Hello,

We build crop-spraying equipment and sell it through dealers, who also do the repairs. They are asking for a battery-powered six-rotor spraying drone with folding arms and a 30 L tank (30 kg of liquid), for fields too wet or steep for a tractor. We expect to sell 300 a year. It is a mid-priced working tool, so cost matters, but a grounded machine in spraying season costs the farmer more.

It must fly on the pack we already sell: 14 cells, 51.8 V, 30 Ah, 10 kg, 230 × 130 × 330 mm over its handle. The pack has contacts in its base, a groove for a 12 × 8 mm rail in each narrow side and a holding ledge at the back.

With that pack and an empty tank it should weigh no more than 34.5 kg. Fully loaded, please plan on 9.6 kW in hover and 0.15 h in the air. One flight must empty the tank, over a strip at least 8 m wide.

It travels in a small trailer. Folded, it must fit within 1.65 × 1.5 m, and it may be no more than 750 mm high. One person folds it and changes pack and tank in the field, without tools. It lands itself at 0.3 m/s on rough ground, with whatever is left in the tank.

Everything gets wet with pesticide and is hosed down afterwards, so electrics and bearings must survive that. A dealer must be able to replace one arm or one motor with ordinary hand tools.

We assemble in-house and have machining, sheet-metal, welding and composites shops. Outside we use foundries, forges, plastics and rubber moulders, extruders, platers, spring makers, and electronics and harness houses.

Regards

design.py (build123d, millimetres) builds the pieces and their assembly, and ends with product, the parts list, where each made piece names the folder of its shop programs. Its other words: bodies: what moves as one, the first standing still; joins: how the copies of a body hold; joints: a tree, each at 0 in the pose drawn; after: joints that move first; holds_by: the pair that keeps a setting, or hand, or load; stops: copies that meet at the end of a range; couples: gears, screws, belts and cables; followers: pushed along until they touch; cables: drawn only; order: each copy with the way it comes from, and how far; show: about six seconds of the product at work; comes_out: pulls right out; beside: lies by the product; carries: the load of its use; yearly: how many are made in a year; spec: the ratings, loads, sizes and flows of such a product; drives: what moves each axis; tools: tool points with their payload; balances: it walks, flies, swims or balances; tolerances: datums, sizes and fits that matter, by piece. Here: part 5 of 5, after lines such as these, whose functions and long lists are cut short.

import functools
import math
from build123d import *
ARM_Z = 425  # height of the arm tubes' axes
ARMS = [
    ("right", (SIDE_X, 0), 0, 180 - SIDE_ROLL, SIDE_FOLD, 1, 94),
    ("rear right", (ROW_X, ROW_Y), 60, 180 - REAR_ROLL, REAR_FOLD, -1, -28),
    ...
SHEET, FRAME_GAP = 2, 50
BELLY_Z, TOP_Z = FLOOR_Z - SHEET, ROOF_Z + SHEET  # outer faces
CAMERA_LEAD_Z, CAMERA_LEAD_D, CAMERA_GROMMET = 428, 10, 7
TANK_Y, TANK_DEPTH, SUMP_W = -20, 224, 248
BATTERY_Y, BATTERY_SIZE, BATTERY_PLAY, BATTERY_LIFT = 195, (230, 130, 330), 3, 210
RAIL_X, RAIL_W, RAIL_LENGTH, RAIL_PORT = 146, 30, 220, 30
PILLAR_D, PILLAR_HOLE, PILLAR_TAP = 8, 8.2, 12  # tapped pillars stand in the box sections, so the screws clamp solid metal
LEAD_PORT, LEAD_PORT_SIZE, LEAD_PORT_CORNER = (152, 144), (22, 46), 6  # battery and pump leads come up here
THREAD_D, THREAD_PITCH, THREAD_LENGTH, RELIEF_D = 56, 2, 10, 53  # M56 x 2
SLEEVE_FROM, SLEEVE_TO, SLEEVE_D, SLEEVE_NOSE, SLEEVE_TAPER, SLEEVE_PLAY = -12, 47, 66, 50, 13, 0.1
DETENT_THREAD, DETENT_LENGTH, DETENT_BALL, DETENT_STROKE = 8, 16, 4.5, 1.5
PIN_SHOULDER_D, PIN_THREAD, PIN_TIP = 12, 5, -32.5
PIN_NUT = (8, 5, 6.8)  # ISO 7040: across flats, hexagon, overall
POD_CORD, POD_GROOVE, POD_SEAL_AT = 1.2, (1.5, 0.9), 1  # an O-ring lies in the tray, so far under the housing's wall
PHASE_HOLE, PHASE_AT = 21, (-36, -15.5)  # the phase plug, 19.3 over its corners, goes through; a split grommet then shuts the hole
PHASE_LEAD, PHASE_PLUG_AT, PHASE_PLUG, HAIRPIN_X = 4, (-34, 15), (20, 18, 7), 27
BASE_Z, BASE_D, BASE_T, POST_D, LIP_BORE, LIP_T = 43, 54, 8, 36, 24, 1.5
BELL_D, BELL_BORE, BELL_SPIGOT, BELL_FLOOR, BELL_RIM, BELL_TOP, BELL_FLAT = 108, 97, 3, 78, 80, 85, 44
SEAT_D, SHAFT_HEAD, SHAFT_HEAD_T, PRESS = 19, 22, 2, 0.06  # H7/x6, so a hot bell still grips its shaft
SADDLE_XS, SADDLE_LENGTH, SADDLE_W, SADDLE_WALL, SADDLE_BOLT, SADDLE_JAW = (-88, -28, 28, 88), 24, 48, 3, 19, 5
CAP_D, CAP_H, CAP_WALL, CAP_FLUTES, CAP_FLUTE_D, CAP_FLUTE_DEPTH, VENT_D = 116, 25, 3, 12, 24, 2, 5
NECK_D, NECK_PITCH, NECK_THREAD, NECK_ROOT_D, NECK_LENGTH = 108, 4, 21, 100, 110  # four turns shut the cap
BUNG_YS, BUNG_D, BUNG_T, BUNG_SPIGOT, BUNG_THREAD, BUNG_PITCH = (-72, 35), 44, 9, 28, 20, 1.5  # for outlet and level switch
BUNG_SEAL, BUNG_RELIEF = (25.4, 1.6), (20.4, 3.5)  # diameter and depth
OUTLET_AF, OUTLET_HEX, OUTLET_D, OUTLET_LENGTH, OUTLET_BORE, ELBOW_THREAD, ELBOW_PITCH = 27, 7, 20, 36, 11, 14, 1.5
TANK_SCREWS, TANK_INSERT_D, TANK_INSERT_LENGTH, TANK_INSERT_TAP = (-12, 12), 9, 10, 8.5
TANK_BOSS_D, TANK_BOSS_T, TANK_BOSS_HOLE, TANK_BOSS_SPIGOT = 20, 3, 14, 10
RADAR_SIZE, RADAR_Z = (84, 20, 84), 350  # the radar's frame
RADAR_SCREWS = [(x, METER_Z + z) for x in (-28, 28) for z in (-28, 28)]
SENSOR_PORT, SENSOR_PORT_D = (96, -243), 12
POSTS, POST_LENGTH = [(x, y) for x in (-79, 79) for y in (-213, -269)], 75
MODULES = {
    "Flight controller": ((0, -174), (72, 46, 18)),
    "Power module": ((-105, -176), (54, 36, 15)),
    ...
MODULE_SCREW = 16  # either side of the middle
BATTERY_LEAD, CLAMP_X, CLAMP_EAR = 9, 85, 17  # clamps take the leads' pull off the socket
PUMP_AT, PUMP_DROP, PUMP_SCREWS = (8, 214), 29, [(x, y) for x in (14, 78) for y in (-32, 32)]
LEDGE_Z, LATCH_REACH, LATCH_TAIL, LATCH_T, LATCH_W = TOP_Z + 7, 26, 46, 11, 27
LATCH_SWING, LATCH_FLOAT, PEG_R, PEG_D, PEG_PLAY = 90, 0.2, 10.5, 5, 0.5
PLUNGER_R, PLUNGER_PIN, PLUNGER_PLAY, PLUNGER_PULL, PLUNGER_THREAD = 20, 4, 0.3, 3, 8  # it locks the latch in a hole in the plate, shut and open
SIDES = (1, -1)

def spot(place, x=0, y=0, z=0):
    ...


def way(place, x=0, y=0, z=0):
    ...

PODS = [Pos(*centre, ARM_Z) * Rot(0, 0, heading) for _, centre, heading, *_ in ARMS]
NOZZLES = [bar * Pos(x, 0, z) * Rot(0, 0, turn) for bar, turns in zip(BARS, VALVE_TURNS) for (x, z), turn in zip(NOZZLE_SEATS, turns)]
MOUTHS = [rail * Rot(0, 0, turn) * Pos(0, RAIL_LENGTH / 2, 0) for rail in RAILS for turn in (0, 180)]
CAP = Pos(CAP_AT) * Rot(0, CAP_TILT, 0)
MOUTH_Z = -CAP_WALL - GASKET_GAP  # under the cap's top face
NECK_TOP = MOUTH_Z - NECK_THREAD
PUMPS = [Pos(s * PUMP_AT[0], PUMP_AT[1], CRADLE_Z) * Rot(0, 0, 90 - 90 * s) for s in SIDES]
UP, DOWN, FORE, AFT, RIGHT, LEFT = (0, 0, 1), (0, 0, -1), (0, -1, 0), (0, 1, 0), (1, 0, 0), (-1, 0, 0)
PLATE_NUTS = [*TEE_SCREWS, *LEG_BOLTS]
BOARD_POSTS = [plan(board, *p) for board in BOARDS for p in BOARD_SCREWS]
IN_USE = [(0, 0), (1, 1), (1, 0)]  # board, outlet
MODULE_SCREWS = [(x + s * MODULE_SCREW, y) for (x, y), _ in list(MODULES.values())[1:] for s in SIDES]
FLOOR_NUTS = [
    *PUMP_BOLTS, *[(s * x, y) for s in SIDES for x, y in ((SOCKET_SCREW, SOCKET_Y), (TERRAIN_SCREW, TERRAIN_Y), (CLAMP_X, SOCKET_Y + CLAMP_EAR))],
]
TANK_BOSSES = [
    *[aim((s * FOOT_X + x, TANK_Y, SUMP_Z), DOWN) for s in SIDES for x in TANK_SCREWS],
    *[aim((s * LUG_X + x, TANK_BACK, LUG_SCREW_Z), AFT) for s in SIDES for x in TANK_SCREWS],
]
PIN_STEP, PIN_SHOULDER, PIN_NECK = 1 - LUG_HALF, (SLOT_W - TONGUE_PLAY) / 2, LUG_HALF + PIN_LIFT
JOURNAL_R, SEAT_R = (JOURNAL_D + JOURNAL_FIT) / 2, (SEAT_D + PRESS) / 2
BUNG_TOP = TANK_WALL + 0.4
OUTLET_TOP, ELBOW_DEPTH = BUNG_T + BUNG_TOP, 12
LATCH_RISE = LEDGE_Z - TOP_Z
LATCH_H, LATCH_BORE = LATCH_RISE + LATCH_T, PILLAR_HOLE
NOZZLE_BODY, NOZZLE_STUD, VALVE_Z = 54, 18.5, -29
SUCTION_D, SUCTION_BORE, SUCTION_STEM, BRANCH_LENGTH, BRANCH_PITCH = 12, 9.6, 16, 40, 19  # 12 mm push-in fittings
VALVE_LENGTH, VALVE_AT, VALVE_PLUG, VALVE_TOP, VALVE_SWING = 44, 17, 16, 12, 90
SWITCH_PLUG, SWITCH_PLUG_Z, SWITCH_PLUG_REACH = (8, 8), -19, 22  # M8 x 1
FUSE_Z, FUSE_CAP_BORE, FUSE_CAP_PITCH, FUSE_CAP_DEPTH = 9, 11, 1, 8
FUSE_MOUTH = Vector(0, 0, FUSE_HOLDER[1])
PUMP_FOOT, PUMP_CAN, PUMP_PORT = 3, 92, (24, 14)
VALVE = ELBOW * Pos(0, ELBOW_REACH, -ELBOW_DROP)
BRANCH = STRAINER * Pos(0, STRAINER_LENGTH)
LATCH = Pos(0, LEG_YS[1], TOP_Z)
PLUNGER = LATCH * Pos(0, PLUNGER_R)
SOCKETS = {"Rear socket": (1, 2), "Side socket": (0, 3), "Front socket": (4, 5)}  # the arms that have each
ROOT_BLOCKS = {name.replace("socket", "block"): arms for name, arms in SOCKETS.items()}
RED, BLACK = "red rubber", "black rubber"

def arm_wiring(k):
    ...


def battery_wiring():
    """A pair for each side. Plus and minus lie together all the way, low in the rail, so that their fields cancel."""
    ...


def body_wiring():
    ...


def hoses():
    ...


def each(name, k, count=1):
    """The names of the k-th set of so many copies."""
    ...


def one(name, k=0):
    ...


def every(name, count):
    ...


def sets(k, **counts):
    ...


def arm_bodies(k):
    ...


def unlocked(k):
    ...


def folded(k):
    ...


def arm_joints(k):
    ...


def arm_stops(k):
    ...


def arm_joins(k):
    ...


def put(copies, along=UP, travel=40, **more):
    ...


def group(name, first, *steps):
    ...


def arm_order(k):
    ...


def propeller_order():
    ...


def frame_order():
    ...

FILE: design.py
def nose_order():
    return [
        put(every("Antenna", 2), DOWN), put(every("Antenna nut", 2), UP, 60),
        *[group(f"board {k + 1}", one("Distribution board", k), put(each("Motor plug", k, 3)),
            put([one("Fuse holder", n) for n, (board, _) in enumerate(IN_USE) if board == k])) for k in (0, 1)],
        group("distribution", "Board tray-1", put("@board 1"), put("@board 2"), put(every("Board screw", len(BOARD_POSTS))),
            {"put": ["Potting-1"], "in_place": "poured"}),
        put("@distribution", UP, 60), put(every("Tray screw", 2), UP, 60),
        put(every("Deck post", 4), UP, 60), put(each("Post screw", 0, 4), DOWN, 15),
        group("compass", "Compass bridge-1", put("Compass-1"), put(every("Compass screw", 2), DOWN)),
        group(
            "deck", "Deck-1", put(every("Deck nut", 2), DOWN), put([one(name) for name in MODULES]), put(every("Module screw", len(MODULE_SCREWS)), DOWN),
            put("@compass"), put(every("Bridge screw", 2)),
        ),
        put("@deck"), put(each("Post screw", 1, 4)), put(every("Fuse", len(IN_USE)), UP, 75), put(every("Fuse cap", len(IN_USE)), UP, 55),
        group("sensors", "Sensor bracket-1", put("Forward radar-1", FORE), put("Flow meter-1", AFT), put(every("Radar screw", 4), AFT)),
        put("@sensors", FORE, 100), put(["Camera-1", *every("Headlight", 2)], FORE, 60), put(every("Camera screw", 2), FORE, 70),
        put("Canopy-1", FORE, 220), put(every("Canopy screw", 2), FORE, 60),
    ]


def tank_order():
    neck = way(CAP, z=1)
    return [
        group(
            "tank", "Tank-1", *[put(sets(n, Tank_boss=1, Tank_insert=1), way(boss, z=1), 20) for n, boss in enumerate(TANK_BOSSES)],
            put(every("Tank bung", 2), DOWN), put(every("Bung seal", 2), DOWN),
            group("outlet", "Outlet-1", put("Outlet elbow-1", DOWN)), put("@outlet", DOWN, 60), put("Level switch-1", DOWN, 60),
            put(["Valve body-1", "Valve lever-1"], AFT, 20), put("Coupling plug-1", AFT, 20),
            put(every("Tank foot", 2), DOWN), put(each("Tank screw", 0, 4), DOWN), put(every("Tank lug", 2), AFT), put(each("Tank screw", 1, 4), AFT),
            {"put": ["Tether ring-1"], "in_place": "opened"}, put("Filler collar-1", neck),
            group("cap", "Filler cap-1", put("Vent valve-1", neck, 25), put("Cap gasket-1", -neck)), put("@cap", neck),
        ),
        put("@tank", UP, 520), put(every("Thumb screw", 2)), put("Switch plug-1", DOWN, 10),
        group("suction", "Strainer-1", put("Coupling socket-1", FORE, 20), put("Suction branch-1", AFT, 20)), put("@suction", AFT, 20),
        put("Battery-1", UP, BATTERY_LIFT), put("Latch post-1", UP, 80),
        group("latch", "Battery latch-1", put(["Plunger body-1", "Plunger pin-1"])), put("@latch"),
        put("Latch washer-1"), put("Latch nut-1", AFT), put("Latch bolt-1", UP, 90),
    ]


ALUMINIUM, SHEET_ALLOY, PROFILE_ALLOY = "aluminium 6061-T6", "aluminium 5052-H32", "aluminium 6063-T6"
DARK, SILVER, STAINLESS = "black anodised", "aluminium", "stainless steel"
BLADE_FINISH, TANK_FINISH = "#3c3c3e plastic", "#f1efea plastic"
MADE = {
    "Bottom plate": (ALUMINIUM, DARK),
    "Top plate": (ALUMINIUM, DARK),
    "Side rail": (PROFILE_ALLOY, DARK),
    "Divider": (PROFILE_ALLOY, DARK),
    "Bay rail": (PROFILE_ALLOY, DARK),
    **{name: (ALUMINIUM, DARK) for name in ROOT_BLOCKS},
    "Right skid": (ALUMINIUM, DARK),
    "Left skid": (ALUMINIUM, DARK),
    "Leg saddle": (ALUMINIUM, DARK),
    "Leg joiner": (ALUMINIUM, DARK),
    "Root stub": (ALUMINIUM, DARK),
    "Hinge root": (ALUMINIUM, DARK),
    "Hinge pin": ("stainless steel 420", STAINLESS),
    **{name: (ALUMINIUM, DARK) for name in SOCKETS},
    "Lock sleeve": (ALUMINIUM, DARK),
    "Pod clamp": (ALUMINIUM, SILVER),
    "Controller housing": (ALUMINIUM, SILVER),
    "Motor base": (ALUMINIUM, SILVER),
    "Bearing spacer": (ALUMINIUM, SILVER),
    "Motor shaft": ("stainless steel 420", STAINLESS),
    "Motor bell": (ALUMINIUM, SILVER),
    "Hub": (ALUMINIUM, SILVER),
    "Hub plate": (ALUMINIUM, SILVER),
    "Pivot bush": ("stainless steel 303", STAINLESS),
    "Blade washer": ("PET", "white plastic"),
    "Blade liner": ("brass C360", "brass"),
    "CCW blade": ("PA6-GF30", BLADE_FINISH),
    "CW blade": ("PA6-GF30", BLADE_FINISH),
    "Lamp lens": ("PC", "frosted"),
    "Lamp board": ("FR4", "white"),
    "Spray bar": ("PA6-GF30", "black plastic"),
    "Battery cradle": (SHEET_ALLOY, DARK),
    "Battery cushion": ("foam", BLACK),
    "Battery guide": (PROFILE_ALLOY, DARK),
    "Battery latch": (ALUMINIUM, DARK),
    "Tank pad": ("rubber EPDM", BLACK),
    "Tank": ("HDPE", TANK_FINISH),
    "Filler collar": ("HDPE", TANK_FINISH),
    "Filler cap": ("PP", "black plastic"),
    "Cap gasket": ("foam", "white plastic"),
    "Tether ring": ("rubber EPDM", BLACK),
    "Tank bung": ("HDPE", "black plastic"),
    "Outlet": ("stainless steel 316", STAINLESS),
    "Tank foot": (SHEET_ALLOY, DARK),
    "Tank lug": (SHEET_ALLOY, DARK),
    "Distribution board": ("FR4", "green"),
    "Board tray": ("PA6-GF30", "black plastic"),
    "Deck": (ALUMINIUM, DARK),
    "Compass bridge": (SHEET_ALLOY, DARK),
    "Canopy": ("ASA", "#d01c22 plastic"),
    "Sensor bracket": (SHEET_ALLOY, DARK),
    "Thrust washer": ("phenolic laminate", "brown plastic"),
    "Battery stop": (PROFILE_ALLOY, DARK),
    "Blade holder": ("foam", BLACK),
}
STANDARD = {
    "ISO4762 M4x60": ["Frame bolt"],
    "ISO4762 M4x30": ["Leg bolt"],
    "ISO4762 M4x50": ["Cross bolt"],
    "ISO4762 M4x20": ["Clamp screw", "Tee screw"],
    "ISO4762 M4x16": ["Camera screw", "Stem screw"],
    "ISO4762 M3x10": ["Housing screw", "Radar screw"],
    "ISO2338 5x55": ["Root dowel"],
    "ISO4762 M5x80": ["Latch bolt"],
    "ISO7380 M3x5": ["Lock screw"],
    "ISO4026 M3x5": ["Lens screw"],
    "ISO7380 M4x8": ["Floor screw", "Canopy screw", "Guide screw", "Tray screw", "Bridge screw"],
    "ISO7380 M4x10": ["Motor screw", "Post screw", "Belly screw", "Roof screw", "Cradle screw"],
    "ISO7380 M3x6": ["Module screw", "Driver screw", "Compass screw"],
    "ISO7380 M5x10": ["Tank screw"],
    "ISO7380 M6x12": ["Shaft screw"],
    "ISO4762 M6x25": ["Pivot screw"],
    "ISO10642 M4x30": ["Hub screw"],
    "ISO4026 M4x8": ["Keeper screw"],
    "TAPPING 2.2x6.5": ["Lamp screw", "Board screw"],
    "ISO10511 M4": ["Frame nut", "Cross nut"],
    "ISO7040 M5": ["Latch nut"],
    "ISO4035 M6": ["Antenna nut"],
    "ISO4035 M8": ["Nozzle nut"],
    "CLINCH M4": ["Plate nut", "Nose nut", "Lug nut", "Floor nut", "Tray nut", "Deck nut"],
    "ISO7089 M6": ["Pivot washer"],
    "BEARING 6902": ["Bearing outer ring", "Bearing inner ring"],  # 2RS, C3
    "BEARING 6002": ["Lower outer ring", "Lower inner ring"],  # 2RS, C3
    "ORING 43.7x1.5": ["Sleeve seal"],
}


def thread(d, pitch, start, end, male=False):
    return {"male": male, "d": d, "pitch": pitch, "from": start, "to": end}


def end_threads(length):
    return thread(4, 0.7, (0, 0, 0), (0, 0, PILLAR_TAP)), thread(4, 0.7, (0, 0, length), (0, 0, length - PILLAR_TAP))


def unit(name, grams, finish="black plastic", *threads, **more):
    return {"bought": name, "grams": grams, "finish": finish, **({"threads": threads} if threads else {}), **more}


MODULE_THREADS = [thread(3, 0.5, (s * MODULE_SCREW, 0, 0), (s * MODULE_SCREW, 0, 6)) for s in SIDES]
PUMP_NAME, NOZZLE_NAME = "brushless diaphragm pump 52 V 60 W, 5 L/min, IP67, with its motor and driver", "anti-drip spray nozzle with 110-015 flat fan tip"
MOTOR_NAME = "frameless brushless outrunner motor 9616, 100 rpm/V, 52 V, 36 slots and 40 magnets"
CAMERA_NAME, SOCKET_NAME = "FPV camera with two LED headlights, 12 V 8 W, IP67", "anti-spark blind-mate battery socket, four blades, 300 A, 600 A for 30 s"
DRIVER_NAME = "potted sensorless motor driver with its keyed IP67 supply and phase plugs, 65 V 120 A, 12 V lamp output"
PLUNGER_NAME = "stainless index plunger M8 with a 4 mm pin and pull knob, 8 N spring"
DETENT_NAME = "stainless ball spring plunger M8 x 16 with nylon locking patch, 4.5 mm ball, 36 to 62 N"
HOLDER_NAME = "upright board-mounted holder with screw cap for a 6.3 x 32 mm fuse, 250 V 10 A, IP67"
VALVE_NAME = "polypropylene quarter-turn ball valve with FKM seals, 12 mm stem and push-in port"
COUPLING_NAME = "polypropylene thumb-latch quick coupling with FKM seals and a valved socket, 12 mm stems"
BOSS_NAME = f"flanged HDPE spin-weld boss for a {TANK_BOSS_HOLE} mm hole, with a blind stainless M5 insert"
RESIN_NAME = "two-part polyurethane potting resin"
UNITS = {
    "Arm tube": unit("roll-wrapped carbon fibre tube 40 x 37, cut to length, notched and drilled", 191, "#242426 plastic", material="carbon fibre"),
    "Stator": unit(MOTOR_NAME, 500, "copper"),
    "Magnet ring": unit(MOTOR_NAME, 215, "black paint"),
    "Speed controller": unit(DRIVER_NAME, 100),
    "Phase plug": unit(DRIVER_NAME, 8, "yellow plastic"),
    "Supply plug": unit(DRIVER_NAME, 8, "yellow plastic"),
    "Latch washer": unit("ISO 7093 M5 large washer", 1.5, STAINLESS, material="stainless steel 304"),
    "Latch post": unit(f"stainless round spacer {PILLAR_D} x 70 for M5", 15, STAINLESS, material="stainless steel 304"),
    "Plunger body": unit(PLUNGER_NAME, 6, STAINLESS, thread(PLUNGER_THREAD, 1.25, (0, 0, LATCH_H), (0, 0, 2), True)),
    "Plunger pin": unit(PLUNGER_NAME, 7),
    "Bearing spring": unit("bearing preload wave spring 31 x 26, 60 N when pressed to 1.5 mm", 1, STAINLESS, material="stainless steel 301"),
    "Pin spring": unit("four DIN 6796 M5 conical spring washers in series, drawn to 6 kN", 2.8, STAINLESS, material="stainless steel 301"),
    "Pin nut": unit("ISO 7040 M5 full-height lock nut, stainless A4-80, proof load 11.4 kN", 1.5, STAINLESS, thread(PIN_THREAD, 0.8, (0, 0, 0), (0, 0, PIN_NUT[1])),
        material="stainless steel 316"),
    "Detent body": unit(DETENT_NAME, 3.6, STAINLESS, thread(DETENT_THREAD, 1.25, (0, 0, -DETENT_LENGTH), (0, 0, 0), True)),
    "Detent ball": unit(DETENT_NAME, 0.4, STAINLESS),
    "Pod seal": unit(f"FKM O-ring 115 x {POD_CORD}", 0.8, BLACK, material="rubber FKM"),
    "Lamp plug": unit("keyed IP67 connector pair, two pins, 3 A", 2),
    "Lamp potting": unit(RESIN_NAME, 4, "dark grey plastic", material="resin"),
    "Fuse holder": unit(HOLDER_NAME, 6, "black plastic", thread(FUSE_CAP_BORE, FUSE_CAP_PITCH, FUSE_MOUTH, FUSE_MOUTH - Vector(0, 0, FUSE_CAP_DEPTH))),
    "Fuse cap": unit(HOLDER_NAME, 3, "black plastic", thread(FUSE_CAP_BORE, FUSE_CAP_PITCH, FUSE_MOUTH, FUSE_MOUTH - Vector(0, 0, FUSE_CAP_DEPTH - 1), True)),
    "Fuse": unit("sand-filled ceramic fuse 6.3 x 32 mm, 5 A, breaking capacity 10 kA at 125 V DC", 2.5, "white plastic"),
    "Blade spring": unit("wave spring washer 24 x 10.2, 120 N when pressed to 0.8 mm", 1, STAINLESS, material="stainless steel 301"),
    "Shaft washer": unit("ISO 7093 M6 large washer", 3, STAINLESS, material="stainless steel 304"),
    "Nozzle body": unit(NOZZLE_NAME, 24, "black plastic", thread(8, 1.25, (0, 0, NOZZLE_STUD), (0, 0, 4), True)),
    "Nozzle cap": unit(NOZZLE_NAME, 7, "#e8643c plastic"),
    "Stem tee": unit("push-in hose tee 8-6-6 with saddle", 10),
    "Branch tee": unit("push-in hose tee 8", 12),
    "Suction branch": unit("push-in Y with a 12 mm stem, for two 12 mm hoses", 18, "#c8c8c4 plastic"),
    "Hose tie": unit("cable tie 4.8 with hose loop", 1, "#c8c8c4 plastic", flexible=True),
    "Tee tie": unit("cable tie 4.8", 0.5, flexible=True),
    "Window edging": unit("EPDM edge channel for 2 mm sheet, cut to length", 10, BLACK, material="rubber EPDM"),
    "Potting": unit(RESIN_NAME, 112, "dark grey plastic", material="resin"),
    "Rail grommet": unit(f"EPDM grommet for a {RAIL_PORT} mm hole", 1, BLACK, material="rubber EPDM"),
    "Mouth grommet": unit("EPDM grommet strip for a 1.5 mm wall, cut to length", 1, BLACK, material="rubber EPDM"),
    "Lead clamp": unit(f"screw-down nylon cable clamp for two {BATTERY_LEAD} mm leads", 4),
    "Vent valve": unit(f"FKM duckbill check valve for a {VENT_D} mm hole", 0.3, BLACK, material="rubber FKM"),
    "Bung seal": unit("FKM O-ring 20 x 2", 0.4, BLACK, material="rubber FKM"),
    "Lead grommet": unit("EPDM grommet for a {} x {} mm slot".format(*LEAD_PORT_SIZE), 1, BLACK, material="rubber EPDM"),
    "Sensor grommet": unit(f"EPDM grommet for a {SENSOR_PORT_D} mm hole in thin sheet", 0.3, BLACK, material="rubber EPDM"),
    "Camera grommet": unit(f"EPDM grommet for a {CAMERA_GROMMET} mm hole", 0.2, BLACK, material="rubber EPDM"),
    "Phase grommet": unit(f"split EPDM sealing grommet for a {PHASE_HOLE} mm hole and three {PHASE_LEAD} mm leads", 1.6, BLACK, material="rubber EPDM"),
    "Tank boss": unit(BOSS_NAME, 1.8, TANK_FINISH, material="HDPE"),
    "Tank insert": unit(BOSS_NAME, 3.8, STAINLESS, thread(5, 0.8, (0, 0, 0), (0, 0, -TANK_INSERT_TAP)), material="stainless steel 316"),
    "Thumb screw": unit("DIN 464 M4x8 knurled screw with nylon locking patch", 8, STAINLESS, thread(4, 0.7, (0, 0, 0), (0, 0, -8), True)),
    "Valve body": unit(VALVE_NAME, 20),
    "Valve lever": unit(VALVE_NAME, 7),
    "Coupling plug": unit(COUPLING_NAME, 5),
    "Coupling socket": unit(COUPLING_NAME, 13),
    "Strainer": unit("polypropylene in-line strainer that unscrews, 50 mesh stainless screen, 12 mm push-in ports", 24),
    "Outlet elbow": unit("push-in swivel elbow M14x1.5 with captive FKM seal, for 12 mm hose", 45, "chrome",
        thread(ELBOW_THREAD, ELBOW_PITCH, (0, 0, 0), (0, 0, ELBOW_DEPTH - 2), True)),
    "Level switch": unit("float level switch M20x1.5 with an M8 connector, 5 V, IP67", 20, "black plastic", thread(BUNG_THREAD, BUNG_PITCH, (0, 0, 2), (0, 0, OUTLET_TOP), True),
        thread(SWITCH_PLUG[0], 1, (0, 0, -OUTLET_HEX), (0, 0, -OUTLET_HEX - SWITCH_PLUG[1]), True)),
    "Switch plug": unit("angled M8 cable connector, keyed, IP67", 7, "black plastic", thread(SWITCH_PLUG[0], 1, (0, 0, -OUTLET_HEX - 1), (0, 0, -OUTLET_HEX - SWITCH_PLUG[1]))),
    "Pump": unit(PUMP_NAME, 318),
    "Pump rotor": unit(PUMP_NAME, 70, "black paint"),
    "Flow meter": unit("two-channel flow meter, 5 V, 0.3 to 10 L/min", 90),
    "Battery": unit("smart lithium battery 14S 51.8 V 30 Ah with protection, fuse and thermistor", 10000, "dark grey plastic"),
    "Battery socket": unit(SOCKET_NAME, 50),
    "Socket blade": unit(SOCKET_NAME, 20, "brass", material="copper"),
    "Motor plug": unit("keyed IP67 connector pair, 60 A, 120 A for 30 s", 18, "yellow plastic"),
    "Deck post": unit(f"aluminium hexagon spacer M4 x {POST_LENGTH}", 8, SILVER, *end_threads(POST_LENGTH)),
    "Frame pillar": unit(f"aluminium round spacer {PILLAR_D} x {FRAME_GAP}, M4", 6, SILVER, *end_threads(FRAME_GAP)),
    "Flight controller": unit("agricultural flight controller, 5 V 5 W, IP67", 90),
    "Power module": unit("power module 65 V to 12 V 3 A and 5 V 3 A, IP67", 45, "black plastic", *MODULE_THREADS),
    "Radio": unit("2.4 GHz control and video radio with an outside fan, 12 V 8 W, IP67", 80, "black plastic", *MODULE_THREADS),
    "Bus hub": unit("CAN bus hub, 12 V, IP67", 35, "black plastic", *MODULE_THREADS),
    "Satellite receiver": unit("GNSS receiver, 5 V, IP67", 40, "black plastic", *MODULE_THREADS),
    "Compass": unit("three-axis CAN compass, 5 V, IP67", 15, "black plastic", *MODULE_THREADS),
    "Antenna": unit("2.4 GHz whip antenna with M6 bulkhead", 20, BLACK, thread(6, 1, (0, 0, 9), (0, 0, 0), True)),
    "Camera": unit(CAMERA_NAME, 100),
    "Headlight": unit(CAMERA_NAME, 4, "#e6e0cc plastic"),
    "Forward radar": unit("24 GHz obstacle radar in its frame, 12 V 3 W, IP67", 130, "black plastic",
        *[thread(3, 0.5, (x, 0, z - RADAR_Z), (x, -9, z - RADAR_Z)) for x, z in RADAR_SCREWS]),
    "Terrain radar": unit("24 GHz terrain radar, 12 V 2 W, IP67", 80),
}
PIECES = {
    **{name: {"folder": name.lower().replace(" ", "_"), "material": material, "finish": finish} for name, (material, finish) in MADE.items()},
    **{name: {"bought": size, "finish": BLACK if size.startswith("ORING") else STAINLESS} for size, names in STANDARD.items() for name in names},
    **UNITS,
}
PIECES["Hinge root"]["threads"] = [thread(THREAD_D, THREAD_PITCH, (0, 0, 0), (-THREAD_LENGTH, 0, 0), True)]
PIECES["Hinge pin"]["threads"] = [thread(PIN_THREAD, 0.8, (0, 0, PIN_TIP), (0, 0, PIN_STEP - 1.3), True)]
PIECES["Lock sleeve"]["threads"] = [thread(THREAD_D, THREAD_PITCH, (SLEEVE_FROM, 0, 0), (1, 0, 0))]
PIECES["Filler collar"]["threads"] = [thread(NECK_D, NECK_PITCH, (0, 0, MOUTH_Z), (0, 0, NECK_TOP), True)]
PIECES["Filler cap"]["threads"] = [thread(NECK_D, NECK_PITCH, (0, 0, -CAP_H), (0, 0, MOUTH_Z - 3))]
PIECES["Tank bung"]["threads"] = [thread(BUNG_THREAD, BUNG_PITCH, (0, 0, BUNG_RELIEF[1] - BUNG_T), (0, 0, BUNG_TOP))]
PIECES["Outlet"]["threads"] = [
    thread(BUNG_THREAD, BUNG_PITCH, (0, 0, OUTLET_TOP), (0, 0, 3), True),
    thread(ELBOW_THREAD, ELBOW_PITCH, (0, 0, -OUTLET_LENGTH), (0, 0, ELBOW_DEPTH - OUTLET_LENGTH)),
]
SIX = range(len(ARMS))
PUMP_NAMES = ("right pump", "left pump")


def spinning(turns):
    return {**{f"{arm[0]} rotor": 360 * turns * arm[5] for arm in ARMS}, **{name: 360 * turns for name in PUMP_NAMES}}


def together(pose, arms, turns):
    """A pose of several arms, reached from so many turns of the rotors."""
    values = {joint: value for k in arms for joint, value in pose(k).items()}
    return {joint: value + spinning(turns).get(joint, 0) for joint, value in values.items()}


product = {
    "name": "Six-rotor 30 L spraying drone",
    "yearly": 300,
    "pieces": PIECES,
    "bodies": {
        "frame": ["Bottom plate-1"],
        **{name: copies for k in SIX for name, copies in arm_bodies(k).items()},
        **{name: [one("Pump rotor", k)] for k, name in enumerate(PUMP_NAMES)},
        "latch": ["Battery latch-1", "Plunger body-1"],
        "plunger": ["Plunger pin-1"],
        "battery": ["Battery-1"],
        "tank valve": ["Valve lever-1"],
        "filler cap": ["Filler cap-1", "Cap gasket-1", "Vent valve-1"],
    },
    "joins": [
        *[join for k in SIX for join in arm_joins(k)],
        *[[copy, "Bottom plate-1", "press"] for copy in every("Plate nut", len(PLATE_NUTS)) + every("Nose nut", 4) + every("Tray nut", 2)],
        *[[copy, "Deck-1", "press"] for copy in every("Deck nut", 2)],
        *[[copy, "Top plate-1", "press"] for copy in every("Lug nut", 2)],
        *[[copy, "Battery cradle-1", "press"] for copy in every("Floor nut", len(FLOOR_NUTS))],
        *[[one("Leg saddle", k), "Left skid-1" if SADDLE_XS[k % 4] < 0 else "Right skid-1", "clamp"] for k in range(8)],
        *[[copy, "Top plate-1", "glue"] for copy in every("Tank pad", 4)],
        *[[copy, "Battery cradle-1", "glue"] for copy in every("Battery cushion", 2) + every("Battery stop", 4)],
        *[[copy, "Tank-1", "weld"] for copy in [*every("Tank bung", 2), *every("Tank boss", len(TANK_BOSSES)), "Filler collar-1"]],  # spin welded
        *[[one("Motor plug", n), one("Distribution board", n // 3), "solder"] for n in range(6)],
        *[[one("Fuse holder", n), one("Distribution board", board), "solder"] for n, (board, _) in enumerate(IN_USE)],
        ["Potting-1", "Board tray-1", "glue"],
        # A push-in collet grips each stem and an O-ring seals it
        ["Valve body-1", "Outlet elbow-1", "press"], ["Coupling plug-1", "Valve body-1", "press"],
        ["Coupling socket-1", "Strainer-1", "press"], ["Suction branch-1", "Strainer-1", "press"],
        ["Tether ring-1", "Tank-1", "press"],
        ["Cap gasket-1", "Filler cap-1", "press"],
        *[[one("Mouth grommet", k), one("Side rail", k // 2), "glue"] for k in range(len(MOUTHS))],
        ["Flight controller-1", "Deck-1", "glue"],  # on damping tape
    ],

    "joints": [
        *[joint for k in SIX for joint in arm_joints(k)],
        *[{"name": name, "type": "hinge", "on": "frame", "moves": name, "at": spot(pump, PUMP_CAN, 0, -PUMP_DROP), "axis": way(pump, x=1)}
          for name, pump in zip(PUMP_NAMES, PUMPS)],
        {"name": "latch", "type": "hinge", "on": "frame", "moves": "latch", "at": spot(LATCH, z=LEDGE_Z - TOP_Z), "axis": UP, "range": [0, LATCH_SWING],
         "after": {"plunger": PLUNGER_PULL}, "holds_by": ["Plunger pin-1", "Top plate-1"]},
        {"name": "plunger", "type": "slide", "on": "latch", "moves": "plunger", "at": spot(PLUNGER, z=LATCH_RISE), "axis": UP, "range": [0, PLUNGER_PULL],
         "holds_by": "hand"},  # its own spring puts it back
        # The latch holds the battery down in flight; unlatched, it is lifted out by its handle.
        {"name": "battery", "type": "slide", "on": "frame", "moves": "battery", "at": (0, BATTERY_Y, ARM_Z), "axis": UP, "range": [0, BATTERY_LIFT],
         "after": {"latch": LATCH_SWING}, "comes_out": True, "holds_by": "hand"},
        {"name": "filler cap", "type": "screw", "on": "frame", "moves": "filler cap", "at": spot(CAP), "axis": way(CAP, z=1), "pitch": NECK_PITCH,
         "range": [0, 360 * NECK_THREAD / NECK_PITCH], "comes_out": True},
        {"name": "tank valve", "type": "hinge", "on": "frame", "moves": "tank valve", "at": spot(VALVE, y=VALVE_AT), "axis": UP, "range": [0, VALVE_SWING],
         "holds_by": ["Valve lever-1", "Valve body-1"]},
    ],
    "followers": [{"joint": f"{ARMS[k][0]} detent", "between": sets(k, Detent_ball=1, Lock_sleeve=1), "toward": 1} for k in SIX],
    # Each lock sleeve is a union nut: captive on its arm, it screws onto the hinge root.
    "couples": [
        {"follows": f"{ARMS[k][0]} sleeve.slide", "drive": f"{ARMS[k][0]} sleeve.turn", "ratio": THREAD_PITCH / 360,
            "between": [one("Lock sleeve", k), one("Hinge root", k)]} for k in SIX
    ],
    "stops": [
        *[stop for k in SIX for stop in arm_stops(k)],
        *[{"joint": "latch", "at": at, "between": ["Battery latch-1", "Top plate-1"]} for at in (0, LATCH_SWING)],
        *[{"joint": "plunger", "at": at, "between": ["Plunger pin-1", "Plunger body-1"]} for at in (0, PLUNGER_PULL)],
        {"joint": "battery", "at": 0, "between": ["Battery-1", "Battery cushion-1"]},
        {"joint": "filler cap", "at": 0, "between": ["Cap gasket-1", "Filler collar-1"]},
    ],
    "drives": [
        *[{"joint": f"{ARMS[k][0]} rotor", "by": [one("Stator", k), one("Magnet ring", k)], "rated": 5.2, "peak": 9, "speed": 24900} for k in SIX],
        *[{"joint": name, "by": [one("Pump", k), one("Pump rotor", k)], "rated": 0.15, "peak": 0.3, "speed": 18000} for k, name in enumerate(PUMP_NAMES)],
    ],
    "tools": [{"on": "Tank-1", "at": (0, TANK_Y, ARM_Z), "payload_kg": 30}],
    "balances": True,
    "beside": every("Blade holder", 6),
    #   Each pump: 5 A ceramic fuse in its holder on the board, one cable with its supply pair and its speed signal to the pump's sealed plug; the driver is in the pump.
    #   Power module: the same fuse, one cable to its sealed plug.
    # 12 V 3 A rail: power module to the radio with its fan, on to camera and headlights; through flight controller and bus hub to both radars.
    # 5 V 3 A rail: power module to the flight controller, on to satellite receiver and compass; through the bus hub to flow meter and level switch.
    #   The switch's lead ends in a sealed plug under the tank.
    # 12 V 0.1 A in each pod: driver to the potted lamp board's sealed plug.
    # Flight controller: one signal cable to each driver and each pump. The motors are sensorless and have no brakes.
    # There is no stop button: the radio disarms the drivers, and pulling the battery cuts every rail.
    "cables": [*[wire for k in SIX for wire in arm_wiring(k)], *battery_wiring(), *body_wiring(), *hoses()],
    "order": [*frame_order(), *[step for k in SIX for step in arm_order(k)], *nose_order(), *tank_order(), *propeller_order()],
    "show": [
        {"light": True, "seconds": 0.3},
        {"move": spinning(6), "seconds": 3, "steady": True},
        {"move": together(unlocked, SIX, 6), "seconds": 0.6},
        {"move": together(folded, (4, 5), 6), "seconds": 0.8},
        {"move": together(folded, (0, 3), 6), "seconds": 0.8},
        {"move": together(folded, (1, 2), 6), "seconds": 0.8},
    ],
    "carries": [{"on": ["Tank-1"], "newtons": 300}],
    "tolerances": {
        "Motor shaft": {"features": [{"at": (SEAT_R, 0, BELL_FLOOR), "size": "js6"}]},
        "Motor bell": {"features": [{"at": (SEAT_D / 2, 0, BELL_FLOOR), "size": "H7"}]},
    },
    "spec": {
        "size": [None, None, 750],  # 2865 x 2645 is the plan over the turning propellers
        "grams": 34500,
        "volts": 51.8,
        "watts": 9600,
        "run_hours": 0.15,
        "loads": [{"on": "Motor base-1", "newtons": 230, "way": UP, "at": spot(PODS[0], z=BASE_Z)}],  # one rotor's full thrust
        "flows": [
            {"of": "water", "bar": 0.1, "in": spot(CAP, z=NECK_TOP), "out": spot(BRANCH, y=BRANCH_LENGTH - 2), "bore": 6,
             "open": {"tank valve": 0}, "shut": {"tank valve": VALVE_SWING}},
            {"of": "water", "bar": 3.5, "in": spot(NOZZLES[0], z=NOZZLE_STUD - 3), "out": spot(NOZZLES[0], z=-NOZZLE_BODY - 24), "bore": 1},
        ],
    },
}
